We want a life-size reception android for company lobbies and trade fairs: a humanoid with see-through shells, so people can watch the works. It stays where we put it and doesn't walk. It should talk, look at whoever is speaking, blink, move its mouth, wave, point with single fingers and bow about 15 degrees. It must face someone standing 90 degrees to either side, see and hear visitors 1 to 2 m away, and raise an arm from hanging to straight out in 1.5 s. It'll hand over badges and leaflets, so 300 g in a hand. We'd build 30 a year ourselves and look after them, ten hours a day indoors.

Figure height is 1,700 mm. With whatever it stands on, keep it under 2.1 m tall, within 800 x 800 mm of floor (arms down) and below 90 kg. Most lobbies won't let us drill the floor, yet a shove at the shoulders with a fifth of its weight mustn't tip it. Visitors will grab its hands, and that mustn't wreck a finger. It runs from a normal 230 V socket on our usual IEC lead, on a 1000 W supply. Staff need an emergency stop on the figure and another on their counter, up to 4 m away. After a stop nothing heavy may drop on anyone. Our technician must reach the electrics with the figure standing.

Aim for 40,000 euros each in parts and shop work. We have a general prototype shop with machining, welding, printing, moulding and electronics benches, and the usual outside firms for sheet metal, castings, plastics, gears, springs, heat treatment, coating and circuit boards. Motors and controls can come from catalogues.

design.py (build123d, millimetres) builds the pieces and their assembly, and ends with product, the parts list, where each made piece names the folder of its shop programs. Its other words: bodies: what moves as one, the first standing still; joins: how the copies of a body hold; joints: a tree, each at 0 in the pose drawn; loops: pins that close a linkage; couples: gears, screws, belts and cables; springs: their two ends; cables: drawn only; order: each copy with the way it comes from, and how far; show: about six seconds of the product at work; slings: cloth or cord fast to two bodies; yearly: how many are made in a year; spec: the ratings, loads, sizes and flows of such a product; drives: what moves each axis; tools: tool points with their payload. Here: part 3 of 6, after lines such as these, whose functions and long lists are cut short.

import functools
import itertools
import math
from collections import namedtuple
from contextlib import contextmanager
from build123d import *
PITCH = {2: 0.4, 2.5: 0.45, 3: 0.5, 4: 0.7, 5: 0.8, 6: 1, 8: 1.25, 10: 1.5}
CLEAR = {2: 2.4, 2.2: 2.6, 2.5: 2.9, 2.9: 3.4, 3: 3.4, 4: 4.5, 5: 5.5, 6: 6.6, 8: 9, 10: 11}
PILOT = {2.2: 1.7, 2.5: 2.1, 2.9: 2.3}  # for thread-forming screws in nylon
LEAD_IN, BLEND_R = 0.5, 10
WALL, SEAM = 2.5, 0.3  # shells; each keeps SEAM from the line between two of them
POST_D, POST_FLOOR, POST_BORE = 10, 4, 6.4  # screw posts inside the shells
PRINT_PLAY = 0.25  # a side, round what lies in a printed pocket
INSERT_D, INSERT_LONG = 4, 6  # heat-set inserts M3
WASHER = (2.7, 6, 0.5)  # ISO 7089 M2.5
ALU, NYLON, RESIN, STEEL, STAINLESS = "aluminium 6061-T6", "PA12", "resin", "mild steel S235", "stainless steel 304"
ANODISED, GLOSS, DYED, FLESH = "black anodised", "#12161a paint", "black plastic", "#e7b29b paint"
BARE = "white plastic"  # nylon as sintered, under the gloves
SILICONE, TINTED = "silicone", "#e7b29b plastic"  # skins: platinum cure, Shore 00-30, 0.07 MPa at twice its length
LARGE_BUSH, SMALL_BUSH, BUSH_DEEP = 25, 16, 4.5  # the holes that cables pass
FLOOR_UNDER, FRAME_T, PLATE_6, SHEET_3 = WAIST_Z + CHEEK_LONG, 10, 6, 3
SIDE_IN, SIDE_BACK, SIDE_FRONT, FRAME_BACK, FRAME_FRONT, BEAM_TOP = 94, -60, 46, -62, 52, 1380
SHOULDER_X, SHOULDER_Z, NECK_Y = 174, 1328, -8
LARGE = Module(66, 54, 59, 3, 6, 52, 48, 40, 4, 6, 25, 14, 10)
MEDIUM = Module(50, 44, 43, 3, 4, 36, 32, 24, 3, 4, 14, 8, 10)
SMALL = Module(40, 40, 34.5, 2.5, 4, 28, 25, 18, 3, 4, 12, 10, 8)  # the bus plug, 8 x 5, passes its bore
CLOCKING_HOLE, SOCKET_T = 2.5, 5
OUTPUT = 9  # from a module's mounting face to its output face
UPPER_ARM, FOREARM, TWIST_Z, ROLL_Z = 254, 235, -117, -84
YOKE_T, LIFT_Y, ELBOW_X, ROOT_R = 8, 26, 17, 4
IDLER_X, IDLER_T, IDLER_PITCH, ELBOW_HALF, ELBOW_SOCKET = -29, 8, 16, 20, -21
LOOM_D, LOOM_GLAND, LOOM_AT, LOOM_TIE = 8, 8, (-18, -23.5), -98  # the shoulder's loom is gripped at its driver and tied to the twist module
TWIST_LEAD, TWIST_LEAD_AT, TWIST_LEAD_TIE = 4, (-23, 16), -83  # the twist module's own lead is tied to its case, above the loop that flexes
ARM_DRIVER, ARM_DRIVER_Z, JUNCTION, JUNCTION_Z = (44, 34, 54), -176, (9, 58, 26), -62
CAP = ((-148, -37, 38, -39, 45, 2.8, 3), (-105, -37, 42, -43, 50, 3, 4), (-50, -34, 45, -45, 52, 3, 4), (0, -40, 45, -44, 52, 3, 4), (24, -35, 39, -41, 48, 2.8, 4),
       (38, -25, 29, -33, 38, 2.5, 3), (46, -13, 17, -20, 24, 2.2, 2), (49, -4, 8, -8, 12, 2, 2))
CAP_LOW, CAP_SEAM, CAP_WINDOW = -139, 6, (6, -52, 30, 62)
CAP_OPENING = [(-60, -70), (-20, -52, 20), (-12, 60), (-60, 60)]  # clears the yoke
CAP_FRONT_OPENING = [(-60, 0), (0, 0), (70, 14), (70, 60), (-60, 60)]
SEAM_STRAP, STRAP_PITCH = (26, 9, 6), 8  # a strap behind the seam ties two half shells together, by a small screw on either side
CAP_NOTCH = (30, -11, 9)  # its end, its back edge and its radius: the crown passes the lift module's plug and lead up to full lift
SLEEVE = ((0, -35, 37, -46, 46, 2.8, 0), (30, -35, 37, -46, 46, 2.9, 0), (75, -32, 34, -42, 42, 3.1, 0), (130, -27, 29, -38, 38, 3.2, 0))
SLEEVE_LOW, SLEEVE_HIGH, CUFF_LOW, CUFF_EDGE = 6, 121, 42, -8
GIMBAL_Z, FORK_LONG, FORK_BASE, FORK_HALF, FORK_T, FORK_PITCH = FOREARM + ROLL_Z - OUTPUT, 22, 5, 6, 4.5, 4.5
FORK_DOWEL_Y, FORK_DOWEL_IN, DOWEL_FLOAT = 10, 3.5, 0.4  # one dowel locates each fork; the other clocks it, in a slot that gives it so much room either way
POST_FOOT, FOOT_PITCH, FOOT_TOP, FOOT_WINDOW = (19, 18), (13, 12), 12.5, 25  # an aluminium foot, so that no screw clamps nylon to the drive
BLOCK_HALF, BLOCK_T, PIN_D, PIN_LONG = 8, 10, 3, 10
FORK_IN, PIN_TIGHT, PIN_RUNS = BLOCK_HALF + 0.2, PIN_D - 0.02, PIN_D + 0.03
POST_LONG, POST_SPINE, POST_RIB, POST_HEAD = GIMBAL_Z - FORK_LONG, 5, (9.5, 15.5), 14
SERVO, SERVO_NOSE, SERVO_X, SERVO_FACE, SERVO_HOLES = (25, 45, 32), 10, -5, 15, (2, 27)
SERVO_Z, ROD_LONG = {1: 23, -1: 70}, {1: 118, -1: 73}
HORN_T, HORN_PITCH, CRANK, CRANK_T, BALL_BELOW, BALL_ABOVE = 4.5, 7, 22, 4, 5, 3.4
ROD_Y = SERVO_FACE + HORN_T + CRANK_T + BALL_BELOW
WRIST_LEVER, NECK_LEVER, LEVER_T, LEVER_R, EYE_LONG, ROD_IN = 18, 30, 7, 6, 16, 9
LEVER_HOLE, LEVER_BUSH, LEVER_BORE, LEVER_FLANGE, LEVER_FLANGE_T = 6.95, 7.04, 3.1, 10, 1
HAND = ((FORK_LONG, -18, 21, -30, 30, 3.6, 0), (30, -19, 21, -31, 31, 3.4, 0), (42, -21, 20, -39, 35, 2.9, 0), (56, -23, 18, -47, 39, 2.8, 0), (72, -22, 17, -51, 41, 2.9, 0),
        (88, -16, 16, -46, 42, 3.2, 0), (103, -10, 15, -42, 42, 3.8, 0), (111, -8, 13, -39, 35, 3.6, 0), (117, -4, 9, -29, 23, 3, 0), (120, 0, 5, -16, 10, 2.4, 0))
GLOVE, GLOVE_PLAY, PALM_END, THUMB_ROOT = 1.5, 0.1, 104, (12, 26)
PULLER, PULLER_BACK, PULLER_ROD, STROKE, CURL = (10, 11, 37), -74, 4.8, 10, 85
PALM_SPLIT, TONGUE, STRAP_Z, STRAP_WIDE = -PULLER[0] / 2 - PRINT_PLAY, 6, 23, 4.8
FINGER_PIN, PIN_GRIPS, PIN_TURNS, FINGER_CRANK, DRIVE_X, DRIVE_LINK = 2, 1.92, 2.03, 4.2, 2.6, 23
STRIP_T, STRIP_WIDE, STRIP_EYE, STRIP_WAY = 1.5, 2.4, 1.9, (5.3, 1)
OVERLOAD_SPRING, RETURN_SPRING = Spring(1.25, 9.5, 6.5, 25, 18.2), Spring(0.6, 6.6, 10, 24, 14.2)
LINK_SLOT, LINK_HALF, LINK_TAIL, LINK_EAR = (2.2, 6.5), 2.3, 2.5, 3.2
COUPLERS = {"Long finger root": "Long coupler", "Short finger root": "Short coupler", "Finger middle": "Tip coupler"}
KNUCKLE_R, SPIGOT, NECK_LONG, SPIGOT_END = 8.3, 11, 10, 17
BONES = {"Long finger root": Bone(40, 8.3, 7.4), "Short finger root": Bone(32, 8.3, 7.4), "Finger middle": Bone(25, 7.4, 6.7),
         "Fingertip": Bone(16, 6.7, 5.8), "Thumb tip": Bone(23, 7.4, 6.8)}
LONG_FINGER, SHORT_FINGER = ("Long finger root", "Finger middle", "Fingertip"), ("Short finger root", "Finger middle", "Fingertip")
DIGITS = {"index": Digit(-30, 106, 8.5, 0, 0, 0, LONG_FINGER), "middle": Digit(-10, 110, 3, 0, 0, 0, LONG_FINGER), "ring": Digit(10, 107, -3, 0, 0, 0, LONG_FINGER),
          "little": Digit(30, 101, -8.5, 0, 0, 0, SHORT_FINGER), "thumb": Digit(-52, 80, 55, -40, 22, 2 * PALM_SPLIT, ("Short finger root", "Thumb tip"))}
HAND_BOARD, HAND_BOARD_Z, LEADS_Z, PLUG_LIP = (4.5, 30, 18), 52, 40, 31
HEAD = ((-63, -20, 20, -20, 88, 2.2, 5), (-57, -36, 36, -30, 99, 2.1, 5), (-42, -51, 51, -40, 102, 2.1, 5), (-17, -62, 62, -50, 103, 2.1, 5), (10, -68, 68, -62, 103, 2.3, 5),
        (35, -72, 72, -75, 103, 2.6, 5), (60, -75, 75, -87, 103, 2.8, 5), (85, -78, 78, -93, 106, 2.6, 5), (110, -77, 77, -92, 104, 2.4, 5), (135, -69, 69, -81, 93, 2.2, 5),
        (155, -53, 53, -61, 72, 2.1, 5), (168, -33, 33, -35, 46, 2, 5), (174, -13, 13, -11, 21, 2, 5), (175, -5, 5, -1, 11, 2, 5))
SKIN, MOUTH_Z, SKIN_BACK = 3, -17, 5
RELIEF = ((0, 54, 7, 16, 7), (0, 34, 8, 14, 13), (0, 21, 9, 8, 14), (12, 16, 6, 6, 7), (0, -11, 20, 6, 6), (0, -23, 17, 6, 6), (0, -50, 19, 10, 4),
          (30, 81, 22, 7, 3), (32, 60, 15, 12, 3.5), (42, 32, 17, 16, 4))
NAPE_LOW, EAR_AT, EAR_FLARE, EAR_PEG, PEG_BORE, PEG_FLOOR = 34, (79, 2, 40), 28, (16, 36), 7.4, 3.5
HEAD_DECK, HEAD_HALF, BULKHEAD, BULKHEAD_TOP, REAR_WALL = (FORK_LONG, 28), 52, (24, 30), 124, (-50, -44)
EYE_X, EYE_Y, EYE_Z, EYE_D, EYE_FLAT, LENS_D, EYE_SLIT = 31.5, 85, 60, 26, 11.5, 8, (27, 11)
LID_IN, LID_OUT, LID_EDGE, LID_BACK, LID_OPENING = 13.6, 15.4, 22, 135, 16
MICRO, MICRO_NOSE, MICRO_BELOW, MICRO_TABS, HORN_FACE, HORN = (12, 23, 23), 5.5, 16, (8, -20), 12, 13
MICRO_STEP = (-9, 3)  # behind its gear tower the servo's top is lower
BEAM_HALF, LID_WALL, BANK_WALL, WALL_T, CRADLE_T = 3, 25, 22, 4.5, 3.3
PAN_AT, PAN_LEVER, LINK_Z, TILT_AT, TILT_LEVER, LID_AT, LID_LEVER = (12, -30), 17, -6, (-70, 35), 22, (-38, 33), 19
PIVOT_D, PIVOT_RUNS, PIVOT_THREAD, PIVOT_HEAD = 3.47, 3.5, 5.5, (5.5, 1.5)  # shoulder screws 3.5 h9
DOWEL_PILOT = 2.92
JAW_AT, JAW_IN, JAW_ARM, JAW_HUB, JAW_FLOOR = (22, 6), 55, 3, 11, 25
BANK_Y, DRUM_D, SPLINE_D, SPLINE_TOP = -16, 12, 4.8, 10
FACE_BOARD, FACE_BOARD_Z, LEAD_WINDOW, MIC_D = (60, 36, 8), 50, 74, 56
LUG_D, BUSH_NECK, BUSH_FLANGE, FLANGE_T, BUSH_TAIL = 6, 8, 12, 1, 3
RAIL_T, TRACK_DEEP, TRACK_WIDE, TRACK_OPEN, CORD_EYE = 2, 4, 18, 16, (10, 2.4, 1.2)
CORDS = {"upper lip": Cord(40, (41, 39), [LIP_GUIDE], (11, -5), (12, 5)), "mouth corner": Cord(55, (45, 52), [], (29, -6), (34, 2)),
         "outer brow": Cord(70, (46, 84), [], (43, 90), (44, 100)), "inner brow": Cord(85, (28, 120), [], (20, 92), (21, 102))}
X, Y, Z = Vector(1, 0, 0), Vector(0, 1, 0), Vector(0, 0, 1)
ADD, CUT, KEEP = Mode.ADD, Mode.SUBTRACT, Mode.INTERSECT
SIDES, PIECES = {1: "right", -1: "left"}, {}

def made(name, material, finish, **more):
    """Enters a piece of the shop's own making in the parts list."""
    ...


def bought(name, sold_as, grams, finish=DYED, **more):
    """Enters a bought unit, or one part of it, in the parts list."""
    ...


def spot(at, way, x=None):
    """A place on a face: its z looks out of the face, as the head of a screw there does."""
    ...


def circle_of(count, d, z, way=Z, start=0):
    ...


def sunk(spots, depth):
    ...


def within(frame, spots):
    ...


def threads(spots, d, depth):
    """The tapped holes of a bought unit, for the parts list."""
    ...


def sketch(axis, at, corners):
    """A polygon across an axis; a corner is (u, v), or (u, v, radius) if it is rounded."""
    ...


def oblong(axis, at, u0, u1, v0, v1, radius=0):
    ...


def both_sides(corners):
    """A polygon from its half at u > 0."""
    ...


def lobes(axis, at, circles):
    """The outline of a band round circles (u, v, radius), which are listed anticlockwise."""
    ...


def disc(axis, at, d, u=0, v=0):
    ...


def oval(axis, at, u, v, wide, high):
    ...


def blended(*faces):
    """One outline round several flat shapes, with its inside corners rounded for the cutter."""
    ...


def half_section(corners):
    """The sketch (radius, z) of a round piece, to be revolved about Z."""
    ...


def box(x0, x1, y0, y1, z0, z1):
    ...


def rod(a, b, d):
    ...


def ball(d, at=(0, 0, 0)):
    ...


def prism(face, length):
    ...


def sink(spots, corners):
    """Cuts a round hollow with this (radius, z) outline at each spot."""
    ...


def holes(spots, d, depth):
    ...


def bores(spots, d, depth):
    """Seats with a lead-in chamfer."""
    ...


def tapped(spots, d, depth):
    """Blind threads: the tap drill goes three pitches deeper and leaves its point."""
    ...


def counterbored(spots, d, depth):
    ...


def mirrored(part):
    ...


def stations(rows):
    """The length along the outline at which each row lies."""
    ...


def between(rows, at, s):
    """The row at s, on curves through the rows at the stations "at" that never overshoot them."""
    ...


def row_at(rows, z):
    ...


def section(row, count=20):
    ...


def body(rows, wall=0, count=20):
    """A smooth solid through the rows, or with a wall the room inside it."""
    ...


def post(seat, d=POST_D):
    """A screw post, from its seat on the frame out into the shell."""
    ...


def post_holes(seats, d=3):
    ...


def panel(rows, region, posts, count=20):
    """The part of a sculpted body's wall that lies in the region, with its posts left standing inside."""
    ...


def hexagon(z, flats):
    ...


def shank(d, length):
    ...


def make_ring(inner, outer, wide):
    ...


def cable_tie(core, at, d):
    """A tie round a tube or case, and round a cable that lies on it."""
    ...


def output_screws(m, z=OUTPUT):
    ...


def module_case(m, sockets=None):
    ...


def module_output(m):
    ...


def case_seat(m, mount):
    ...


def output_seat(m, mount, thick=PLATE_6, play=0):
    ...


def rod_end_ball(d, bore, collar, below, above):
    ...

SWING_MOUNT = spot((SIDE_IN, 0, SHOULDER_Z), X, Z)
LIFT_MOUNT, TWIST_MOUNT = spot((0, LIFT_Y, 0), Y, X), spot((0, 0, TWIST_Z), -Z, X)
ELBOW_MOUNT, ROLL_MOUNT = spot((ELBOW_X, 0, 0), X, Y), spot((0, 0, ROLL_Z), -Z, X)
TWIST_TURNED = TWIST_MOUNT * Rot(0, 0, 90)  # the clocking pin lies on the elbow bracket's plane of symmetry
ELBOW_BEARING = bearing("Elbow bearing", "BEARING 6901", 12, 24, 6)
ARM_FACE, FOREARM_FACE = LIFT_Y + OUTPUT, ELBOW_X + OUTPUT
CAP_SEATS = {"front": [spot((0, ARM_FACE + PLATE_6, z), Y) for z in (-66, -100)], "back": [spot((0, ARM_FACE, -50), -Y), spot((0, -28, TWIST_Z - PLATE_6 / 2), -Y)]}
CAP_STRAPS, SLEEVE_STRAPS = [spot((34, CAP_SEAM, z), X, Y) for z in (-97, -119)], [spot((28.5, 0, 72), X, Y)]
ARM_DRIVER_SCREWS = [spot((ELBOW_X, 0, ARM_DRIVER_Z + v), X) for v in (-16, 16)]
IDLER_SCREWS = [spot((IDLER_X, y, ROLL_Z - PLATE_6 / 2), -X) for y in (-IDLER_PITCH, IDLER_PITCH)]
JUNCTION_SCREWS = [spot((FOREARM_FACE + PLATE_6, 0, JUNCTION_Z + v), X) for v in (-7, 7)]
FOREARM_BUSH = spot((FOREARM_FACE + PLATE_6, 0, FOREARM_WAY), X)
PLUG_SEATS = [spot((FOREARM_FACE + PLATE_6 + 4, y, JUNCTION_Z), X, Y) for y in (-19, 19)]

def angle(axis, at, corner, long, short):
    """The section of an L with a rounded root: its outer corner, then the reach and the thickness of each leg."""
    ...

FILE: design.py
@made("Shoulder yoke", ALU, ANODISED)
def make_shoulder_yoke():
    back, top, ring, hub = SIDE_IN + OUTPUT - SHOULDER_X, LIFT_Y + PLATE_6, LARGE.d / 2 + 1, LARGE.out / 2 + 2
    with BuildPart() as yoke:
        extrude(angle(Z, -ring, (back, top), (ring - back, -PLATE_6), (-top - hub, YOKE_T)), amount=2 * ring)
        side = prism(lobes(X, back, [(0, 0, hub), (top + hub, 0, hub)]), YOKE_T + ROOT_R)
        front = prism(blended(oblong(Y, LIFT_Y - ROOT_R, back, 0, -hub, hub), disc(Y, LIFT_Y - ROOT_R, 2 * ring)), 20)
        add(side.fuse(front).clean(), mode=KEEP)
        output_seat(LARGE, Pos(-SHOULDER_X, 0, -SHOULDER_Z) * SWING_MOUNT, YOKE_T)
        case_seat(LARGE, LIFT_MOUNT)
    return yoke.part


@made("Arm bracket", ALU, ANODISED)
def make_arm_bracket():
    hub, low, top, half = LARGE.out / 2 + 2, TWIST_Z - PLATE_6, ARM_FACE + PLATE_6, 20
    with BuildPart() as bracket:
        extrude(angle(X, -half, (top, low), (-top, PLATE_6), (-low, -PLATE_6)), amount=2 * half)
        extrude(blended(disc(Y, ARM_FACE, 2 * hub), oblong(Y, ARM_FACE, -half, half, low, 0)), amount=PLATE_6)
        extrude(blended(oblong(Z, low, -26, 26, -28, 28, 20), oblong(Z, low, -half, half, 0, top)), amount=PLATE_6)
        output_seat(LARGE, LIFT_MOUNT)
        case_seat(MEDIUM, TWIST_MOUNT)
        holes([*CAP_SEATS["front"], CAP_SEATS["back"][0]], 3, PLATE_6)
        tapped(CAP_SEATS["back"][1:], 3, 6)
    return bracket.part


@made("Elbow bracket", ALU, ANODISED)
def make_elbow_bracket():
    top, face, mount = TWIST_Z - OUTPUT, ELBOW_X + PLATE_6, Pos(0, 0, -UPPER_ARM) * ELBOW_MOUNT
    with BuildPart() as bracket:
        extrude(angle(Y, -ELBOW_HALF, (face, top), (-face, -PLATE_6), (-UPPER_ARM - top, -PLATE_6)), amount=2 * ELBOW_HALF)
        extrude(disc(Z, top - PLATE_6, 2 * ELBOW_HALF), amount=PLATE_6)
        extrude(blended(disc(X, ELBOW_X, MEDIUM.d + 2, 0, -UPPER_ARM), oblong(X, ELBOW_X, -ELBOW_HALF, ELBOW_HALF, -UPPER_ARM, top)), amount=PLATE_6)
        output_seat(MEDIUM, TWIST_TURNED)
        case_seat(MEDIUM, mount)
        holes(sunk(ARM_DRIVER_SCREWS, -PLATE_6), CLEAR[3], PLATE_6)
    return bracket.part


@made("Forearm bracket", ALU, ANODISED)
def make_forearm_bracket():
    low, face = ROLL_Z - PLATE_6, FOREARM_FACE + PLATE_6
    with BuildPart() as bracket:
        extrude(angle(Y, -ELBOW_HALF - 1, (face, low), (IDLER_X - face, PLATE_6), (-low, -PLATE_6)), amount=2 * ELBOW_HALF + 2)
        extrude(disc(X, FOREARM_FACE, 2 * ELBOW_HALF + 2), amount=PLATE_6)
        output_seat(MEDIUM, ELBOW_MOUNT)
        case_seat(SMALL, ROLL_MOUNT)
        holes(JUNCTION_SCREWS, 3, PLATE_6)
        holes([FOREARM_BUSH], SMALL_BUSH, PLATE_6)
        tapped(IDLER_SCREWS, 3, 9)
    return bracket.part


@made("Idler plate", ALU, ANODISED)
def make_idler_plate():
    low = ROLL_Z - PLATE_6 - 1
    with BuildPart() as plate:
        extrude(lobes(X, IDLER_X - IDLER_T, [(0, 0, ELBOW_HALF + 1), (3 - ELBOW_HALF - 1, low + 3, 3), (ELBOW_HALF + 1 - 3, low + 3, 3)]), amount=IDLER_T)
        bores([spot((IDLER_X, 0, 0), X)], *ELBOW_BEARING["outer"][1:])
        holes([spot((IDLER_X, 0, z), X) for z in (0, -48)], 20, IDLER_T)
        holes(sunk(IDLER_SCREWS, -IDLER_T), CLEAR[3], IDLER_T)
    return plate.part


def make_elbow_module_case():
    nominal, race, wide = ELBOW_BEARING["inner"]
    bore, shoulder = nominal + 0.002, IDLER_X - ELBOW_X  # j5: a push fit, shut in by the idler plate
    with BuildPart() as case:
        add(module_case(MEDIUM, [spot((0, MEDIUM.d / 2, ELBOW_SOCKET - ELBOW_X), Y, X)]))  # the idler plate covers the rear face
        revolve(half_section([(MEDIUM.bore / 2, shoulder - wide), (bore / 2 - LEAD_IN, shoulder - wide), (bore / 2, shoulder - wide + LEAD_IN), (bore / 2, shoulder), (race / 2 - 0.4, shoulder),
                              (race / 2 - 0.4, -MEDIUM.long), (MEDIUM.bore / 2, -MEDIUM.long)]), Axis.Z)
    return case.part


def make_elbow_module_output():
    return module_output(MEDIUM)


@bought("Arm driver", "two-axis brushless servo driver 24 V 2 x 4 A, CAN, shorts its motors when off, with a gateway from CAN to its RS-485 bus outlet, 12 V 8 A", 110, "#1c1819 plastic", threads=threads(ARM_DRIVER_SCREWS, 3, 8))
def make_arm_driver():
    wide, deep, high = ARM_DRIVER
    with BuildPart() as driver:
        extrude(oblong(Z, ARM_DRIVER_Z - high / 2, ELBOW_X - wide, ELBOW_X, -deep / 2, deep / 2, 2), amount=high)
        holes(ARM_DRIVER_SCREWS, 3, 8)
    return driver.part


@bought("Loom grip", "cable tie 4.8 x 250 as cord grip", 2, material="PA6")
def make_loom_grip():
    return cable_tie(MEDIUM.d, (0, -math.hypot(*LOOM_AT)), LOOM_D)


@bought("Lead grip", "cable tie 4.8 x 250 as cord grip", 2, material="PA6")
def make_lead_grip():
    return cable_tie(MEDIUM.d, (0, -math.hypot(*TWIST_LEAD_AT)), TWIST_LEAD)


@bought("Junction block", "RS-485 bus junction block 12 V 8 A with two keyed sockets", 22)
def make_junction_block():
    thick, wide, high = JUNCTION
    with BuildPart() as block:
        extrude(oblong(X, FOREARM_FACE + PLATE_6, -wide / 2, wide / 2, JUNCTION_Z - high / 2, JUNCTION_Z + high / 2, 2), amount=thick)
        add([box(-7, 7, -8, 8, 0, thick).moved(s) for s in PLUG_SEATS], mode=CUT)
        holes(sunk(JUNCTION_SCREWS, -thick), CLEAR[3], thick)
    return block.part


@bought("Terminal plug", "keyed terminal plug, 4 poles 8 A", 4, "#7fcf9f plastic")
def make_terminal_plug():
    with BuildPart() as plug:
        add(box(-7.02, 7.02, -8, 8, 0, 10))
        with Locations((0, 0, 10)), GridLocations(6, 7, 2, 2):
            Hole(1.4, 3)
    return plug.part


def strap_seats(straps, way):
    return [strap * Pos(way * STRAP_PITCH, 0, 0) for strap in straps]


@made("Seam strap", NYLON, DYED)
def make_seam_strap():
    long, wide, thick = SEAM_STRAP
    with BuildPart() as strap:
        extrude(oblong(Z, -thick, -long / 2, long / 2, -wide / 2, wide / 2, 3), amount=thick)
        pilots([seat for way in SIDES for seat in strap_seats([Pos()], way)], 2.2, thick)
    return strap.part


def cap_half(name, way):
    seats, small = CAP_SEATS[name], strap_seats(CAP_STRAPS, way)
    region = box(-60, 60, CAP_SEAM + way * SEAM, way * 70, CAP_LOW, 60).cut(prism(sketch(Y, -80, CAP_OPENING), 160))
    region = region.cut(prism(sketch(Y, 20, CAP_FRONT_OPENING), 60)).fuse(box(-8, 8, -8, 8, 0, 34 if way < 0 else 1).moved(seats[0])).clean()
    panel(CAP, region, [*(post(s) for s in seats), *(post(s, 9) for s in small)])
    extrude(oval(X, 30, *CAP_WINDOW), amount=30, mode=CUT)
    end, back, radius = CAP_NOTCH
    extrude(oblong(Z, 10, -60, end, back, 70, radius), amount=50, mode=CUT)
    post_holes(seats)
    post_holes(small, 2.2)


@made("Right cap back", RESIN, "clear")
def make_right_cap_back():
    with BuildPart() as shell:
        cap_half("back", -1)
    return shell.part


@made("Right cap front", RESIN, "clear")
def make_right_cap_front():
    with BuildPart() as shell:
        cap_half("front", 1)
    return shell.part


@made("Left cap back", RESIN, "clear")
def make_left_cap_back():
    return mirrored(make_right_cap_back())


@made("Left cap front", RESIN, "clear")
def make_left_cap_front():
    return mirrored(make_right_cap_front())


# ---- Post, servos, push rods and gimbal, for wrists and neck

POST_MOUNT = Pos(0, 0, -OUTPUT) * Rot(0, 0, 90)
SPINE_X = SERVO_X - SERVO[0] / 2
SERVO_AT = {s: spot((SERVO_X, s * SERVO_FACE, z), Y * s, X * s) for s, z in SERVO_Z.items()}
SERVO_THREADS = [spot((s * SERVO[0] / 2, -v, -SERVO_FACE), X * s) for s in SIDES for v in SERVO_HOLES]
SERVO_SCREWS = {s: [spot((SPINE_X - POST_SPINE, 0, z + v), -X) for v in SERVO_HOLES] for s, z in SERVO_Z.items()}
HORN_SCREWS = circle_of(2, 2 * HORN_PITCH, HORN_T, start=90)
FORK_SCREWS = [Pos(0, y, FORK_BASE - FORK_LONG) for y in (-FORK_PITCH, FORK_PITCH)]

FORK_DOWELS = [Pos(0, s * FORK_DOWEL_Y, -FORK_LONG) for s in SIDES]
FOOT_SCREWS = [spot((s * FOOT_PITCH[0], t * FOOT_PITCH[1], 0), -Z) for s in SIDES for t in SIDES]
DRIVEN_FORK = Rot(180, 0, 90)
SLEEVE_SEATS = {s: [spot((SPINE_X - 2, s * 19, 11), Y * s), spot((-1, s * 14, POST_LONG - POST_HEAD + 4), Y * s)] for s in SIDES}
CUFF_SEATS = [spot((SPINE_X - POST_SPINE, 0, z), -X) for z in (59, POST_LONG - 6)]
BUS_SERVO = "RS-485 bus servo 12 V 15 W, 1.5 N m (3.5 peak), steel spur 345:1, 12 bit encoder"


def pilots(spots, d, depth):
    holes(spots, PILOT[d], depth)


def fork_seat(place):
    """A hole and a slot for the fork's two dowels, and the holes for the inserts that it is screwed down on."""
    (locating, clocking), deep = within(place, FORK_DOWELS), PIN_LONG - FORK_DOWEL_IN + 1.5
    holes([locating], DOWEL_PILOT, deep)
    add(prism(lobes(Z, -deep, [(0, s * DOWEL_FLOAT, DOWEL_PILOT / 2) for s in SIDES]), deep).moved(clocking), mode=CUT)
    holes(within(place, sunk(FORK_SCREWS, FORK_BASE)), INSERT_D, INSERT_LONG + 1)


def foot_outline(z):
    return oblong(Z, z, SPINE_X - POST_SPINE, POST_FOOT[0], -POST_FOOT[1], POST_FOOT[1], 4)


@made("Post foot", ALU, ANODISED)
def make_post_foot():
    with BuildPart() as foot:
        extrude(foot_outline(0), amount=PLATE_6)
        output_seat(SMALL, POST_MOUNT)
        counterbored(FOOT_SCREWS, 3, PLATE_6)
    return foot.part


@made("Gimbal post", NYLON, DYED)
def make_gimbal_post():
    """A closed frame: the servos lie between its spine and its front rib. It stands on its foot by four inserts."""
    back, (rib, front), under = SPINE_X - POST_SPINE, POST_RIB, POST_LONG - POST_HEAD
    with BuildPart() as frame:
        extrude(sketch(X, back, both_sides([(19, PLATE_6), (19, 32, 6), (14, 46, 6), (14, POST_LONG)])), amount=POST_SPINE)
        extrude(foot_outline(PLATE_6), amount=FOOT_TOP - PLATE_6)
        extrude(disc(Z, PLATE_6, FOOT_WINDOW), amount=FOOT_TOP - PLATE_6, mode=CUT)
        add(box(-SMALL.socket / 2 - 1, SMALL.socket / 2 + 1, -20, 20, PLATE_6, PLATE_6 + SOCKET_T), mode=CUT)  # the lead leaves here
        extrude(sketch(Y, -14, [(back, under), (front, under), (front, POST_LONG, 6), (back, POST_LONG)]), amount=28)
        extrude(oblong(Z, FOOT_TOP, rib, front, -12, 12, 1.5), amount=under - FOOT_TOP)
        holes(sunk(FOOT_SCREWS, PLATE_6), INSERT_D, FOOT_TOP - PLATE_6)
        holes([s for row in SERVO_SCREWS.values() for s in row], CLEAR[2.5], POST_SPINE)
        fork_seat(Pos(0, 0, GIMBAL_Z))
        holes(within(POST_MOUNT, output_screws(SMALL, OUTPUT + POST_LONG)), 3.6, POST_HEAD)  # lets the driver through
        pilots([*CUFF_SEATS, *(s for row in SLEEVE_SEATS.values() for s in row)], 2.2, 6.5)
    return frame.part


@bought("Bus servo case", BUS_SERVO, 58, threads=threads(SERVO_THREADS, 2.5, 6))
def make_bus_servo_case():
    wide, long, high = SERVO
    with BuildPart() as case:
        extrude(oblong(Z, -high, -wide / 2, wide / 2, SERVO_NOSE - long, SERVO_NOSE, 2), amount=high)
        holes([Pos()], 6.2, 5)
        holes(SERVO_THREADS, 2.5, 6)
        add([box(s, s * (1 + SMALL.socket), -27 - SOCKET_T / 2, -27 + SOCKET_T / 2, -high, 3 - high) for s in SIDES], mode=CUT)  # sockets, in and out
    return case.part


@bought("Bus servo horn", BUS_SERVO, 4, "aluminium", material=ALU, threads=threads(HORN_SCREWS, 2.5, HORN_T - 0.3))
def make_bus_servo_horn():
    with BuildPart() as horn:
        revolve(half_section([(0, -4.8), (3, -4.8), (3, 0.3), (10, 0.3), (10, HORN_T), (2.95, HORN_T), (2.95, HORN_T + 2), (0, HORN_T + 2)]), Axis.Z)
        holes(HORN_SCREWS, 2.5, HORN_T)
    return horn.part


@made("Servo crank", ALU, "aluminium")
def make_servo_crank():
    with BuildPart() as crank:
        extrude(lobes(Z, HORN_T, [(0, 0, 11), (CRANK, 0, 4.5)]), amount=CRANK_T)
        holes([Pos(0, 0, HORN_T + CRANK_T)], 6.1, CRANK_T)
        holes(sunk(HORN_SCREWS, -CRANK_T), CLEAR[2.5], CRANK_T)
        holes([Pos(CRANK, 0, HORN_T + CRANK_T)], 3, CRANK_T)
    return crank.part


@bought("Rod end", "rod end M3, 8 mm ball, 30 degrees", 3, "steel", material=STAINLESS, threads=threads([Pos(0, 0, EYE_LONG)], 3, 9))
def make_rod_end():
    with BuildPart() as eye:
        extrude(disc(Y, -1.5, 11.4), amount=3)
        revolve(half_section([(0, 4.5), (1.4, 4.5), (2.7, 8), (2.7, EYE_LONG), (0, EYE_LONG)]), Axis.Z)
        add(ball(8.06), mode=CUT)
        holes([Pos(0, 0, EYE_LONG)], 3, 9)
    return eye.part


@bought("Rod end ball", "rod end M3, 8 mm ball, 30 degrees", 1, "steel", material=STAINLESS)
def make_rod_end_ball():
    return rod_end_ball(8, 3.05, 4.6, BALL_BELOW, BALL_ABOVE)


@made("Gimbal fork", ALU, ANODISED)
def make_gimbal_fork():
    out = FORK_IN + FORK_T
    with BuildPart() as fork:
        extrude(sketch(Y, -out, both_sides([(FORK_HALF, -FORK_LONG), (FORK_HALF, FORK_HALF, FORK_HALF - 0.5)])), amount=2 * out)
        add(box(-FORK_HALF, FORK_HALF, -FORK_IN, FORK_IN, FORK_BASE - FORK_LONG, FORK_HALF), mode=CUT)
        holes([spot((0, out, 0), Y)], PIN_TIGHT, 2 * out)
        holes(FORK_SCREWS, CLEAR[3], FORK_BASE)
        reamed, core = FORK_DOWEL_IN + 0.3, PIN_D / 2 - 0.1
        sink([s * Rot(180, 0, 0) for s in FORK_DOWELS], [(PIN_TIGHT / 2, 0), (PIN_TIGHT / 2, -reamed), (core, -reamed), (core, -reamed - 0.5), (0, -reamed - 0.5 - core * math.tan(math.radians(31)))])
    return fork.part


@made("Gimbal block", "brass C360", "brass")
def make_gimbal_block():
    with BuildPart() as block:
        extrude(oblong(Z, -BLOCK_T / 2, -BLOCK_HALF, BLOCK_HALF, -BLOCK_HALF, BLOCK_HALF, 3), amount=BLOCK_T)
        holes([spot((BLOCK_HALF, 0, 0), X), spot((0, BLOCK_HALF, 0), Y)], PIN_RUNS, 2 * BLOCK_HALF)
    return block.part


def lever_seats(lever):
    return {s: spot((lever, s * (ROD_Y - BALL_BELOW), 0), Y * s) for s in SIDES}


def levers(lever, root, frame=Pos()):
    """The two arms that the push rods move."""
    for s, seat in lever_seats(lever).items():
        add(prism(lobes(Y, s * (ROD_Y - BALL_BELOW - LEVER_FLANGE_T - LEVER_T / 2) - LEVER_T / 2, [(lever, 0, LEVER_R), root]), LEVER_T).moved(frame))
        holes(sunk([frame * seat], LEVER_FLANGE_T), LEVER_HOLE, LEVER_T)


@made("Lever bush", STAINLESS, "stainless steel")
def make_lever_bush():
    bore, r, end = LEVER_BORE / 2, LEVER_BUSH / 2, -LEVER_FLANGE_T - LEVER_T / 2
    with BuildPart() as bush:
        revolve(half_section([(bore, end), (r - LEAD_IN, end), (r, end + LEAD_IN), (r, -LEVER_FLANGE_T), (LEVER_FLANGE / 2, -LEVER_FLANGE_T), (LEVER_FLANGE / 2, 0), (bore, 0)]), Axis.Z)
    return bush.part


def cuff_room(gap):
    return box(-60, CUFF_EDGE + gap, -60, 60, CUFF_LOW - gap, 200)


def sleeve_half(way):
    seats = [*SLEEVE_SEATS[way], *strap_seats(SLEEVE_STRAPS, way)]
    panel(SLEEVE, box(-60, 60, way * SEAM, way * 60, SLEEVE_LOW, SLEEVE_HIGH).cut(cuff_room(SEAM)), [post(s, 9) for s in seats], 10)
    post_holes(seats, 2.2)


@made("Forearm cover A", RESIN, "clear")
def make_forearm_cover_a():
    with BuildPart() as shell:
        sleeve_half(1)
    return shell.part


@made("Forearm cover B", RESIN, "clear")
def make_forearm_cover_b():
    with BuildPart() as shell:
        sleeve_half(-1)
    return shell.part


@made("Cuff", NYLON, GLOSS)
def make_cuff():
    with BuildPart() as cuff:
        panel(SLEEVE, cuff_room(-SEAM) & box(-60, 60, -60, 60, 0, SLEEVE_HIGH), [post(s, 9) for s in CUFF_SEATS], 10)
        post_holes(CUFF_SEATS, 2.2)
    return cuff.part



PALM_SCREWS = [spot((PALM_SPLIT, y, z), -X) for y, z in ((34.5, 66), (-33, 52), (0, 84))]
FINGER_DRIVE = "coreless micro screw actuator 6 V 3 W 90 N (130 N peak), stroke 10, with potentiometer and forked rod"
KNUCKLE_SCREWS = [spot((PALM_SPLIT - DRIVE_X, s * 3.4, (-NECK_LONG - SPIGOT_END) / 2), -X) for s in SIDES]


def knuckle_frame(digit):
    x = digit.layer + DRIVE_X * math.cos(math.radians(digit.roll))
    return Pos(x, digit.y, digit.z) * Rot(digit.fan, 0, 0) * Rot(0, 0, digit.roll)


def drive_frame(digit):
    """The thumb's actuator lies as much further back as its link does at rest."""
    return knuckle_frame(digit) * Pos(-DRIVE_X, 0, clevis_z(digit.curl) - clevis_z(0)) * Rot(0, 0, -digit.roll)


def crank_pin(side, curl=0):
    """A pin beside a joint, on the back (side 1) or the palm's side (-1); it passes the joint's level at half curl."""
    turn = math.radians(90 - side * (90 - CURL / 2) + curl)
    return Vector(math.cos(turn), 0, math.sin(turn)) * FINGER_CRANK


def coupler_long(bone):
    return (crank_pin(-1) + Z * BONES[bone].long - crank_pin(1)).length


def clevis_z(curl):
    pin = crank_pin(-1, curl)
    return pin.Z - math.sqrt(DRIVE_LINK ** 2 - (pin.X + DRIVE_X) ** 2)


def crank_angle(to, crank, link, near):
    """The angle, counted from "near", of a crank about Z whose link just reaches a point; of the two, the one nearer to "near"."""
    far = math.hypot(to.X, to.Y)
    toward, spread = math.degrees(math.atan2(to.Y, to.X)), math.degrees(math.acos((crank ** 2 + far ** 2 - link ** 2) / (2 * crank * far)))
    return min(((toward + s * spread - near + 180) % 360 - 180 for s in SIDES), key=abs)


def next_curl(bone, curl):
    """The curl that a bone's coupler gives the joint at its far end."""
    start = crank_pin(1, -curl) - Z * BONES[bone].long
    return curl + crank_angle(Vector(start.X, start.Z), FINGER_CRANK, coupler_long(bone), 180 - CURL / 2 + curl)


def curls(digit):
    """The curl of each of a digit's joints, as drawn."""
    return list(itertools.accumulate(digit.bones[:-1], lambda curl, bone: next_curl(bone, curl), initial=digit.curl))


def across_finger(at, half=12):
    return spot(Vector(at) + Y * half, Y)


@functools.cache
def palm_block():
    """The whole palm, with the pockets for knuckles, actuators and board."""
    _, wide, long = PULLER
    deep, across, high = HAND_BOARD
    half, play, (root, ball_long) = SPIGOT / 2 + 0.2, PRINT_PLAY, THUMB_ROOT
    seat, gate = PULLER_BACK + long + OVERLOAD_SPRING.fitted, PULLER_ROD / 2 + play
    with BuildPart() as palm:
        add(body(HAND, GLOVE + GLOVE_PLAY, 24) & box(-60, 60, -60, 60, 0, PALM_END))
        add(Solid.make_cone(root, KNUCKLE_R + 1, ball_long).moved(knuckle_frame(DIGITS["thumb"]) * Pos(0, 0, 1 - NECK_LONG - ball_long)))
        for digit in DIGITS.values():
            frame, split = drive_frame(digit), PALM_SPLIT - digit.layer
            add([box(-30, 30, -16 if digit is DIGITS["index"] else -10.5, 20 if digit is DIGITS["little"] else 10.5, -NECK_LONG, 30).moved(knuckle_frame(digit)),
                 box(-half, half, -half, half, -SPIGOT_END - 0.3, 0).moved(knuckle_frame(digit))], mode=CUT)
            add([box(-split, split, -wide / 2 - play, wide / 2 + play, PULLER_BACK, seat).moved(frame),  # the actuator slides in here, with its spring before it
                 box(-math.copysign(gate, split), split, -gate, gate, seat, 2 - NECK_LONG).moved(frame)], mode=CUT)  # rod and link drop in here
            sink([knuckle_frame(digit) * KNUCKLE_SCREWS[0]], [(2.4, 14), (2.4, 0), (CLEAR[2.2] / 2, 0), (CLEAR[2.2] / 2, -3)])
        add(box(PALM_SPLIT, deep - PALM_SPLIT + play, -across / 2 - play, across / 2 + play, HAND_BOARD_Z - play, HAND_BOARD_Z + high + play), mode=CUT)
        add(box(PALM_SPLIT, deep - PALM_SPLIT - 1, -22, 22, LEADS_Z, HAND_BOARD_Z), mode=CUT)
    return palm.part


def hand_root(gap):
    half = FORK_HALF + 4 + gap
    return box(PALM_SPLIT, 40, -90, 90, 0, 140).fuse(box(-40, 0, -half, half, 0, 32 + gap)).clean()


@made("Right hand back", NYLON, BARE)
def make_right_hand_back():
    start, end = Vector(19.5, 0, FORK_LONG - 4), Vector(7.5, 0, HAND_BOARD_Z)
    wide, thick = (v / 2 + PRINT_PLAY for v in (SMALL.socket, SOCKET_T))
    with BuildPart() as back:
        add(palm_block())
        add(hand_root(0), mode=KEEP)
        levers(WRIST_LEVER, (8, FORK_LONG - 1.5, 6))
        fork_seat(DRIVEN_FORK)
        pilots(PALM_SCREWS, 2.2, 8)
        add(box(-wide, wide, -thick, thick, 0, (end - start).length).moved(spot(start, end - start, Y)), mode=CUT)  # the lead's plug passes here
        add(box(start.X - 4, start.X + 4, -wide, wide, FORK_LONG, PLUG_LIP), mode=CUT)  # the lip over it ends in a land
    return back.part


@bought("Wrist strap", "cable tie 4.8 x 200", 1.5, material="PA6")
def make_wrist_strap():
    _, x0, x1, y0, _, full, _ = row_at(HAND, STRAP_Z + STRAP_WIDE / 2)
    with BuildPart() as strap:
        for gap, mode in ((1.2, ADD), (-0.1, CUT)):  # drawn into the glove's cuff
            extrude(Face(section((STRAP_Z, x0 - gap, x1 + gap, y0 - gap, gap - y0, full, 0))), amount=STRAP_WIDE, dir=Z, mode=mode)
        extrude(oblong(Z, STRAP_Z, x0 - 6, x0 - 0.6, -3, 3, 1), amount=STRAP_WIDE)
    return strap.part


@made("Right palm cover", NYLON, BARE)
def make_right_palm_cover():
    tip = knuckle_frame(DIGITS["little"])
    for bone in SHORT_FINGER:
        tip *= Rot(0, -CURL, 0) * Pos(0, 0, BONES[bone].long)
    with BuildPart() as cover:
        add(palm_block())
        add(hand_root(0.2), mode=CUT)
        add(ball(16, tip.position), mode=CUT)  # the hollow that the little finger closes into
        sink(PALM_SCREWS, [(2.5, 30), (2.5, POST_FLOOR), (CLEAR[2.2] / 2, POST_FLOOR), (CLEAR[2.2] / 2, 0)])
        x, y, z = PALM_SCREWS[0].position
        extrude(lobes(X, x - POST_FLOOR, [(y, z, 2.5), (y + 8, z, 2.5)]), amount=-20, mode=CUT)  # the outer counterbore is open to the side
    return cover.part


def finger_fork(z, r, coupled=True):
    """Two cheeks, with the joint's pin and the pin that the next coupler starts from."""
    add(box(-12, 12, -TONGUE / 2 - 0.3, TONGUE / 2 + 0.3, z - r - 0.7, z + 12), mode=CUT)
    holes([across_finger(Z * z), *[across_finger(Z * z + crank_pin(1))] * coupled], PIN_GRIPS, 24)


@made("Knuckle", NYLON, BARE)
def make_knuckle():
    with BuildPart() as knuckle:
        revolve(half_section([(0, -NECK_LONG), (KNUCKLE_R, -NECK_LONG), (KNUCKLE_R, KNUCKLE_R, KNUCKLE_R - 0.3), (0, KNUCKLE_R)]), Axis.Z)
        extrude(oblong(Z, -SPIGOT_END, -SPIGOT / 2, SPIGOT / 2, -SPIGOT / 2, SPIGOT / 2, 1), amount=SPIGOT_END - NECK_LONG)
        finger_fork(0, KNUCKLE_R)
        add(box(-FINGER_CRANK - STRIP_EYE - 0.3, 0.3, -STRIP_WAY[1], STRIP_WAY[1], -SPIGOT_END, 0), mode=CUT)  # for the drive link
        holes([across_finger(crank_pin(-1, 11))], 4, 24)  # the drive link's pin goes in through here
        pilots([spot((-SPIGOT / 2, s.position.Y, s.position.Z), -X) for s in KNUCKLE_SCREWS], 2.2, 9)  # one for either hand
    return knuckle.part


def phalanx(name):
    (long, r0, r1), (reach, half) = BONES[name], STRIP_WAY
    room, coupled = r0 + 0.7, name in COUPLERS
    with BuildPart() as bone:
        revolve(half_section([(0, -r0), (r0, -r0, r0 - 0.3), (r1, long + r1, r1 - 0.3), (0, long + r1)]), Axis.Z)
        for y in (TONGUE / 2, -TONGUE / 2 - 9):  # the tongue stays between the cheeks of the link before
            extrude(sketch(Y, y, [(-12, -12), (room, -12), (room, room, room - 0.3), (-12, room)]), amount=9, mode=CUT)
        heel = sketch(Y, -TONGUE / 2, [(0, 0), (0, 0.1 - room), (0.85 * r0, 0.1 - room, 1.5), (0.85 * r0, 0)])
        extrude(heel, amount=TONGUE)  # it stops the joint at straight, and is rounded for the glove
        add(box(-12, FINGER_CRANK + STRIP_EYE + 0.3 if coupled else 2, -half, half, -12, reach), mode=CUT)  # the links' eyes lie in this slot
        holes([across_finger((0, 0, 0))], PIN_TURNS, 24)
        holes([across_finger(crank_pin(-1))], PIN_GRIPS, 24)
        if coupled:
            add(box(-reach, reach, -half, half, 0, long), mode=CUT)
            with BuildSketch(Plane.XZ):  # the coupler's first pin swings through the tongue
                SlotArc(Edge.make_circle(FINGER_CRANK, start_angle=-CURL / 2 - 2, end_angle=CURL / 2 + 2), FINGER_PIN + 0.4)
            extrude(amount=TONGUE, both=True, mode=CUT)
            finger_fork(long, r1, coupled="root" in name)
    return bone.part


@made("Long finger root", NYLON, BARE)
def make_long_finger_root():
    return phalanx("Long finger root")


@made("Short finger root", NYLON, BARE)
def make_short_finger_root():
    return phalanx("Short finger root")


@made("Finger middle", NYLON, BARE)
def make_finger_middle():
    return phalanx("Finger middle")


@made("Fingertip", NYLON, BARE)
def make_fingertip():
    return phalanx("Fingertip")


@made("Thumb tip", NYLON, BARE)
def make_thumb_tip():
    return phalanx("Thumb tip")


def strip(long):
    """A flat link with an eye at either end."""
    with BuildPart() as link:
        with BuildSketch():
            Rectangle(long, STRIP_WIDE, align=(Align.MIN, Align.CENTER))
            with Locations((0, 0), (long, 0)):
                Circle(STRIP_EYE)
                Circle(PIN_TURNS / 2, mode=CUT)
        extrude(amount=STRIP_T)
    return link.part


@made("Long coupler", STAINLESS, "stainless steel")
def make_long_coupler():
    return strip(coupler_long("Long finger root"))


@made("Short coupler", STAINLESS, "stainless steel")
def make_short_coupler():
    return strip(coupler_long("Short finger root"))


@made("Tip coupler", STAINLESS, "stainless steel")
def make_tip_coupler():
    return strip(coupler_long("Finger middle"))


@made("Drive link", STAINLESS, "stainless steel")
def make_drive_link():
    """The rod's pin pulls at the end of its slot; the return spring bears on the two ears of its tail."""
    (wide, long), ear = LINK_SLOT, LINK_EAR
    edge = [(-LINK_TAIL, ear), (1.5 - LINK_TAIL, ear), (0, LINK_HALF), (long + 1.5, LINK_HALF), (long + 4.5, STRIP_WIDE / 2), (DRIVE_LINK, STRIP_WIDE / 2)]
    with BuildPart() as link:
        extrude(sketch(Z, 0, [*edge, *((x, -y) for x, y in reversed(edge))]), amount=STRIP_T)
        extrude(disc(Z, 0, 2 * STRIP_EYE, DRIVE_LINK), amount=STRIP_T)
        extrude(lobes(Z, 0, [((wide - PIN_TURNS) / 2 + x, 0, wide / 2) for x in (0, long)]), amount=STRIP_T, mode=CUT)
        holes([Pos(DRIVE_LINK, 0, STRIP_T)], PIN_TURNS, STRIP_T)
    return link.part


def coil(spring):
    return make_ring(spring.outer - 2 * spring.wire, spring.outer, spring.fitted)


@made("Overload spring", "spring steel", "steel")
def make_overload_spring():
    return coil(OVERLOAD_SPRING)


@made("Return spring", "spring steel", "steel")  # wound the other way, so that the two don't catch
def make_return_spring():
    return coil(RETURN_SPRING)


@bought("Finger drive case", FINGER_DRIVE, 15)
def make_finger_drive_case():
    thick, wide, long = PULLER
    with BuildPart() as case:
        extrude(oblong(Z, PULLER_BACK, -thick / 2, thick / 2, -wide / 2, wide / 2, 1), amount=long)
        holes([Pos(0, 0, PULLER_BACK + long)], PULLER_ROD + 0.1, STROKE + 5)
    return case.part


@bought("Finger drive rod", FINGER_DRIVE, 1, "steel", material=STAINLESS)
def make_finger_drive_rod():
    end, pin = PULLER_BACK + PULLER[2] - 6, clevis_z(0)
    with BuildPart() as ram:
        extrude(disc(Z, end, PULLER_ROD), amount=pin + 2.2 - end)
        add(box(-PULLER_ROD, PULLER_ROD, -STRIP_T / 2 - 0.1, STRIP_T / 2 + 0.1, pin - LINK_TAIL - LINK_SLOT[1] - 0.3, pin + 3), mode=CUT)
        holes([across_finger(Z * pin)], PIN_GRIPS, 24)
    return ram.part


@bought("Hand board", "five-channel micro actuator driver 12 V in, 6 V 3 A out, RS-485", 8, "green plastic")
def make_hand_board():
    deep, across, high = HAND_BOARD
    with BuildPart() as board:
        add(box(PRINT_PLAY - PALM_SPLIT, PRINT_PLAY - PALM_SPLIT + deep, -across / 2, across / 2, HAND_BOARD_Z, HAND_BOARD_Z + high))
    return board.part


def along_digit(digit, z):
    """The place on a digit's middle line, so far from its knuckle; across each joint it turns gradually."""
    place, joint, turned = knuckle_frame(digit), 0, 0
    for bone, curl in zip(digit.bones, curls(digit)):
        share = min(max((z - joint) / (2 * KNUCKLE_R) + 0.5, 0), 1)
        turned += curl * (share - (z > joint))
        if z > joint:
            place, start = place * Pos(0, 0, joint - start if joint else 0) * Rot(0, -curl, 0), joint
        joint += BONES[bone].long
    return place * Pos(0, 0, z - start if z > 0 else z) * Rot(0, -turned, 0)


def finger_stall(digit, grow, count=40):
    """A smooth body round a digit's bones, from inside the palm to its round tip."""
    (root, ball_long), ends = THUMB_ROOT, list(itertools.accumulate(BONES[bone].long for bone in digit.bones))
    start = [(-NECK_LONG - ball_long - 10, 6), (1 - NECK_LONG - ball_long, root), (-NECK_LONG, KNUCKLE_R + 1)] if digit.roll else [(-SPIGOT_END, KNUCKLE_R - 1), (-NECK_LONG, KNUCKLE_R)]
    swell = [curl / 15 for curl in curls(digit)] + [0]  # a bent joint's heel stands out, as a knuckle does
    outline = [(z, r + grow) for z, r in (*start, (0, KNUCKLE_R + swell[0]), *((end, BONES[bone].r1 + more) for end, bone, more in zip(ends, digit.bones, swell[1:])))]
    tip, r = outline[-1]
    outline += [(tip + r * math.sin(math.radians(a)), r * math.cos(math.radians(a))) for a in (20, 40, 60, 80)]
    rows = [(z, -r, r, -r, r, 2, 0) for z, r in outline]
    at = stations(rows)
    even = [between(rows, at, at[-1] * k / (count - 1)) for k in range(count)]
    return Solid.make_loft([section((0, *row[1:]), 10).moved(along_digit(digit, row[0])) for row in even])


@functools.cache
def hand_form(wall):
    """The outside of the glove, or with a wall the room inside it."""
    return body(HAND, wall, 24).fuse(*(finger_stall(digit, GLOVE + GLOVE_PLAY - wall) for digit in DIGITS.values())).solid()


@made("Right glove", SILICONE, TINTED)
def make_right_glove():
    with BuildPart() as glove:
        add(hand_form(0))
        add(hand_form(GLOVE), mode=CUT)
    return glove.part


@made("Left glove", SILICONE, TINTED)
def make_left_glove():
    return mirrored(make_right_glove())


@made("Left hand back", NYLON, BARE)
def make_left_hand_back():
    return mirrored(make_right_hand_back())


@made("Left palm cover", NYLON, BARE)
def make_left_palm_cover():
    return mirrored(make_right_palm_cover())


# ---- Head

POST_TO_HEAD, EYE_LINE = Rot(0, 0, 90), Pos(0, EYE_Y, EYE_Z)
TAB_SCREWS = [Pos(0, y, 0) for y in MICRO_TABS]
PAN_MOUNT = spot((*PAN_AT, LINK_Z - HORN_FACE), Z, Y)
TILT_MOUNT = EYE_LINE * spot((BEAM_HALF, *TILT_AT), X, -Y)
LID_MOUNT = EYE_LINE * spot((LID_WALL, *LID_AT), X, -Y)
JAW_MOUNT = spot((JAW_IN - HORN_T, *JAW_AT), X, -Z)
BANK_MOUNTS = {name: spot((BANK_WALL, BANK_Y, cord.z), X, -Z) for name, cord in CORDS.items()}
PAN_PIN, TILT_PIN = Pos(0, -PAN_LEVER, LINK_Z), spot((BEAM_HALF + HORN_FACE, 0, TILT_LEVER), X)
LID_PIN = Rot(LID_BACK, 0, 0) * spot((LID_WALL + HORN_FACE - EYE_X, LID_LEVER, 0), X)
JAW_SCREWS = within(JAW_MOUNT, sunk(HORN_SCREWS, -JAW_ARM))
JAW_SERVO_SCREWS = [Pos(JAW_IN - HORN_T - SERVO_FACE, JAW_AT[0] - v, JAW_FLOOR) for v in SERVO_HOLES]
JAW_PIVOT = spot((-JAW_IN - JAW_ARM, *JAW_AT), -X)
SKULL_SEATS = [spot((s * HEAD_HALF, *EAR_PEG), X * s) for s in SIDES]
BROW_SEATS = [spot((s * 36, BULKHEAD[1], BULKHEAD_TOP - 7), Y) for s in SIDES]  # with the two at the ears, they take the cords' pull
CROWN_SEATS = [spot((s * HEAD_HALF, sum(BULKHEAD) / 2, 110), X * s) for s in SIDES]
NAPE_SEATS = [spot((x, REAR_WALL[0], 84), -Y) for x in (-14, 14)]
FACE_BOARD_AT = spot((0, REAR_WALL[0], FACE_BOARD_Z), -Y, X)
FACE_BOARD_SCREWS = [Pos(x, 0, 0) for x in (-14, 14)]
MIC_AT, MIC_SCREWS = Pos(0, sum(BULKHEAD) / 2, BULKHEAD_TOP), [Pos(x, 0, 0) for x in (-20, 20)]
MICRO_SERVO = "micro servo 6 V 2 W, 0.15 N m (0.25 peak), metal spur 250:1, with splined shaft"


def other_hand(place):
    """The mirror image of a place, for what is its own mirror image across x."""
    plane = Plane(place)
    flip = lambda v: Vector(-v.X, v.Y, v.Z)
    return spot(flip(plane.origin), flip(plane.z_dir), -flip(plane.x_dir))


def make_shoulder_screw(long):
    """It is tightened on its shoulder, which is the pivot; its thread forms its own in the nylon."""
    (head, high), r = PIVOT_HEAD, PIVOT_D / 2
    with BuildPart() as screw:
        revolve(half_section([*shank(2.5, long + PIVOT_THREAD), (1.25, -long), (r, -long), (r, 0), (head / 2, 0), (head / 2, high, 0.4), (0, high)]), Axis.Z)
        extrude(hexagon(0.2, 1.5), amount=high, mode=CUT)
    return screw.part


for shoulder_long in (2, 4, 10):
    bought(f"Shoulder screw 3.5x{shoulder_long}", f"thread-forming shoulder screw M2.5 with hexagon socket, shoulder 3.5 x {shoulder_long}, sizes of DIN 923", round(0.5 + 0.075 * shoulder_long, 1), "steel",
           material=STAINLESS, threads=[{"male": True, "d": 2.5, "pitch": -PITCH[2.5], "from": (0, 0, -shoulder_long), "to": (0, 0, -shoulder_long - PIVOT_THREAD)}])


@bought("Micro servo case", MICRO_SERVO, 12)
def make_micro_servo_case():
    wide, long, high = MICRO
    with BuildPart() as case:
        extrude(oblong(Z, -MICRO_BELOW, -wide / 2, wide / 2, MICRO_NOSE - long, MICRO_NOSE, 1), amount=high)
        extrude(oblong(Z, 0, -wide / 2, wide / 2, MICRO_TABS[1] - 2.4, MICRO_TABS[0] + 2.4, 1), amount=2)
        add(box(-wide, wide, -long, MICRO_STEP[0], high - MICRO_BELOW - MICRO_STEP[1], high), mode=CUT)
        holes(sunk(TAB_SCREWS, -2), 2.4, 2)
        holes([Pos(0, 0, high - MICRO_BELOW)], 5.2, 4)
    return case.part


@bought("Micro servo shaft", MICRO_SERVO, 0.9, "brass", material="brass C360", threads=threads([Pos(0, 0, SPLINE_TOP)], 2.5, 6))
def make_micro_servo_shaft():
    with BuildPart() as shaft:
        extrude(disc(Z, 3.2, SPLINE_D), amount=SPLINE_TOP - 3.2)
        holes([Pos(0, 0, SPLINE_TOP)], 2.5, 6)
    return shaft.part


def spline_hub():
    extrude(disc(Z, SPLINE_TOP - 2.6, 7.6), amount=HORN_FACE - SPLINE_TOP + 2.6)
    holes([Pos(0, 0, SPLINE_TOP)], SPLINE_D, 3)
    holes([Pos(0, 0, HORN_FACE)], CLEAR[2.5], 3)


@bought("Servo horn", "horn for micro servo, 13 mm, splined", 0.4, "white plastic", material="PA6")
def make_servo_horn():
    with BuildPart() as horn:
        extrude(lobes(Z, HORN_FACE - WALL_T, [(0, 0, 3.6), (0, HORN, 2.6)]), amount=WALL_T)
        spline_hub()
        pilots([Pos(0, HORN, HORN_FACE)], 2.5, WALL_T)
    return horn.part


@bought("Cord drum", "cord drum for micro servo, 12 mm, splined", 0.5, "white plastic", material="PA6")
def make_cord_drum():
    rim, core, low = DRUM_D / 2 + 0.8, DRUM_D / 2 - 0.4, HORN_FACE - 4
    with BuildPart() as drum:
        revolve(half_section([(0, low), (rim, low), (rim, low + 1), (core, low + 1), (core, low + 3), (rim, low + 3), (rim, HORN_FACE), (0, HORN_FACE)]), Axis.Z)
        spline_hub()
        holes([Pos(0, core, HORN_FACE)], 1, 2)  # the cord is knotted through here
    return drum.part


@made("Cord bush", NYLON, BARE)
def make_cord_bush():
    """Its origin lies on the inner face of its track; the cord is tied in the groove of its tail."""
    bore, neck, flange, top = LUG_D / 2 + 0.05, BUSH_NECK / 2, BUSH_FLANGE / 2, RAIL_T + 2 * PRINT_PLAY
    with BuildPart() as bush:
        revolve(half_section([(bore, -BUSH_TAIL), (neck + 1, -BUSH_TAIL), (neck + 1, FLANGE_T - BUSH_TAIL), (neck, FLANGE_T - BUSH_TAIL), (neck, -FLANGE_T), (flange, -FLANGE_T), (flange, 0),
                              (neck, 0), (neck, top), (flange, top), (flange, top + FLANGE_T), (bore + LEAD_IN, top + FLANGE_T), (bore, top + FLANGE_T - LEAD_IN)]), Axis.Z)
    return bush.part


def servo_windows(mounts, thick=WALL_T):
    wide, long, _ = MICRO
    add([box(-wide / 2 - PRINT_PLAY, wide / 2 + PRINT_PLAY, MICRO_NOSE - long - PRINT_PLAY, MICRO_NOSE + PRINT_PLAY, -thick, 0).moved(m) for m in mounts], mode=CUT)
    pilots([m * s for m in mounts for s in TAB_SCREWS], 2.2, thick)


def skin_point(x, z, wall=0):
    """A point on the front of the head, or one wall inside it."""
    _, _, half, _, front, full, widest = row_at(HEAD, z)
    return Vector(x, widest + (front - wall - widest) * (1 - abs(x / (half - wall)) ** full) ** (1 / full), z)


def relief(x, z):
    return sum(out * math.exp(-((x - s * u) / wide) ** 2 - ((z - v) / high) ** 2) for u, v, wide, high, out in RELIEF for s in ((1, -1) if u else (1,)))


def track(name, side=1):
    """Where a cord's bush rests, on the inner face of its track, and how far it runs; z looks out of the face, and x along the slot."""
    (x0, z0), (x1, z1) = CORDS[name].lug, CORDS[name].end
    lug, end, left, right = (skin_point(side * x, z, SKIN) for x, z in ((x0, z0), (x1, z1), ((x0 + x1) / 2 - 5, (z0 + z1) / 2), ((x0 + x1) / 2 + 5, (z0 + z1) / 2)))
    out = (end - lug).cross(right - left).normalized() * side
    return spot(lug - out * TRACK_DEEP, out, end - lug), (end - lug).length


def cord_eye(name, side=1):
    """The middle of the eye that guides a cord along its slot; its z looks along the slot."""
    (seat, run), (beyond, r, _) = track(name, side), CORD_EYE
    return seat * spot((run + beyond, 0, -r), X, Z)


def cord_points(name):
    """Drum, bulkhead, guides, eye and bush: the cord runs straight from each to the next."""
    cord = CORDS[name]
    return [Vector(BANK_WALL + HORN_FACE - 2, BANK_Y, cord.z + DRUM_D / 2), *(Vector(cord.hole[0], y, cord.hole[1]) for y in BULKHEAD), *map(Vector, cord.guides),
            (cord_eye(name) * Pos(0, 0, CORD_EYE[1] + 0.6)).position, (track(name)[0] * Pos(BUSH_NECK / 2, 0, -BUSH_TAIL / 2)).position]

def lip_guide(side):
    """An arm under the bulkhead, with a ring that halves the bend of the lip's cord."""
    *_, before, at, after, _ = (Vector(side * p.X, p.Y, p.Z) for p in cord_points("upper lip"))
    _, r, wire = CORD_EYE
    ring = spot(at, (at - before).normalized() + (after - at).normalized(), None)
    arm = prism(lobes(X, at.X + side * (r + 1.5) - 2.5, [(BULKHEAD[1] - 1, HEAD_DECK[1], 5), (at.Y - 1, at.Z + 1, 3.5)]), 5)
    return arm.fuse(Solid.make_torus(r + 0.6, wire + 0.6).moved(ring)).cut(rod((0, 0, -6), (0, 0, 6), 2 * (r - wire) - 0.2).moved(ring))


@made("Head frame", NYLON, DYED)
def make_head_frame():
    (low, high), (back, front) = HEAD_DECK, BULKHEAD
    eye = lambda corners: [(EYE_Y + c[0], EYE_Z + c[1], *c[2:]) for c in corners]
    with BuildPart() as frame:
        extrude(sketch(Z, low, both_sides([(32, REAR_WALL[0], 6), (HEAD_HALF, 0, 20), (HEAD_HALF, front)])), amount=high - low)
        extrude(disc(Z, high, 2 * FORK_DOWEL_Y + 8), amount=4)
        extrude(sketch(Y, back, both_sides([(HEAD_HALF, high), (HEAD_HALF, BULKHEAD_TOP, 8)])), amount=front - back)
        extrude(oblong(Y, REAR_WALL[0], -BANK_WALL, BANK_WALL, high, 94), amount=REAR_WALL[1] - REAR_WALL[0])
        extrude(sketch(X, -BEAM_HALF, eye([(-80, 22), (-58, 22), (-58, 10), (-14, 10), (-4, -4, 3), (4, -4, 3), (4, 6), (-20, 30), (-58, 45), (-58, 60), (-80, 60)])), amount=2 * BEAM_HALF)
        for s in SIDES:
            add(box(s * (BANK_WALL - WALL_T), s * BANK_WALL, REAR_WALL[1], -4, high, 94))
            add(box(s * (LID_WALL - WALL_T), s * LID_WALL, front, EYE_Y + LID_AT[0] + 10, EYE_Z + LID_AT[1] - 12, EYE_Z + LID_AT[1] + 24))
            add(box(s * (HEAD_HALF - 9), s * HEAD_HALF, EAR_PEG[0] - 6, back, high, EAR_PEG[1] + 6))
            add(lip_guide(s))
        pad = JAW_AT[1] + SERVO[0] / 2
        extrude(lobes(Z, pad, [(s.position.X, s.position.Y, 7) for s in JAW_SERVO_SCREWS]), amount=low - pad)
        sink(JAW_SERVO_SCREWS, [(WASHER[1] / 2 + 0.3, high - JAW_FLOOR), (WASHER[1] / 2 + 0.3, 0), (CLEAR[2.5] / 2, 0), (CLEAR[2.5] / 2, pad - JAW_FLOOR)])
        extrude(lobes(X, 0.3 - JAW_IN, [(*JAW_AT, 5), (JAW_AT[0] - 2, low - 2, 7)]), amount=7)
        levers(NECK_LEVER, (NECK_LEVER + 2, low - 1, 6), POST_TO_HEAD.inverse())
        fork_seat(POST_TO_HEAD.inverse() * DRIVEN_FORK)
        servo_windows([m for mount in (LID_MOUNT, *BANK_MOUNTS.values()) for m in (mount, other_hand(mount))])
        servo_windows([TILT_MOUNT], 2 * BEAM_HALF)
        add(box(10, 20, back, front, EYE_Z + TILT_LEVER - 6, EYE_Z + TILT_LEVER + 12), mode=CUT)  # for the tilt link
        holes([EYE_LINE * spot((BEAM_HALF, 0, 0), X)], PIN_GRIPS, 2 * BEAM_HALF)
        holes([spot((s * 22, front, EYE_Z + 2), Y) for s in SIDES], 16, front - back)  # cable ways
        holes([spot((s * 13, front, BULKHEAD_TOP - 8), Y) for s in SIDES], 9, front - back)  # a servo's plug passes
        holes(BROW_SEATS, CLEAR[2.2], front - back)
        extrude(oblong(Y, REAR_WALL[0], -17, 17, LEAD_WINDOW - 4.5, LEAD_WINDOW + 4.5, 2), amount=REAR_WALL[1] - REAR_WALL[0], mode=CUT)
        sink([spot((s * cord.hole[0], front, cord.hole[1]), Y) for cord in CORDS.values() for s in SIDES],
             [(2.5, 0), (1, -1.5), (1, back - front + 1.5), (2.5, back - front)])  # flared at both mouths, for the cords
        pilots([*SKULL_SEATS, *CROWN_SEATS, *within(MIC_AT, MIC_SCREWS)], 2.2, 7.5)
        pilots([JAW_PIVOT * Pos(0, 0, -JAW_ARM - 0.3)], 2.5, 7.5)
        pilots([*NAPE_SEATS, *within(FACE_BOARD_AT, FACE_BOARD_SCREWS)], 2.2, REAR_WALL[1] - REAR_WALL[0])
    return frame.part
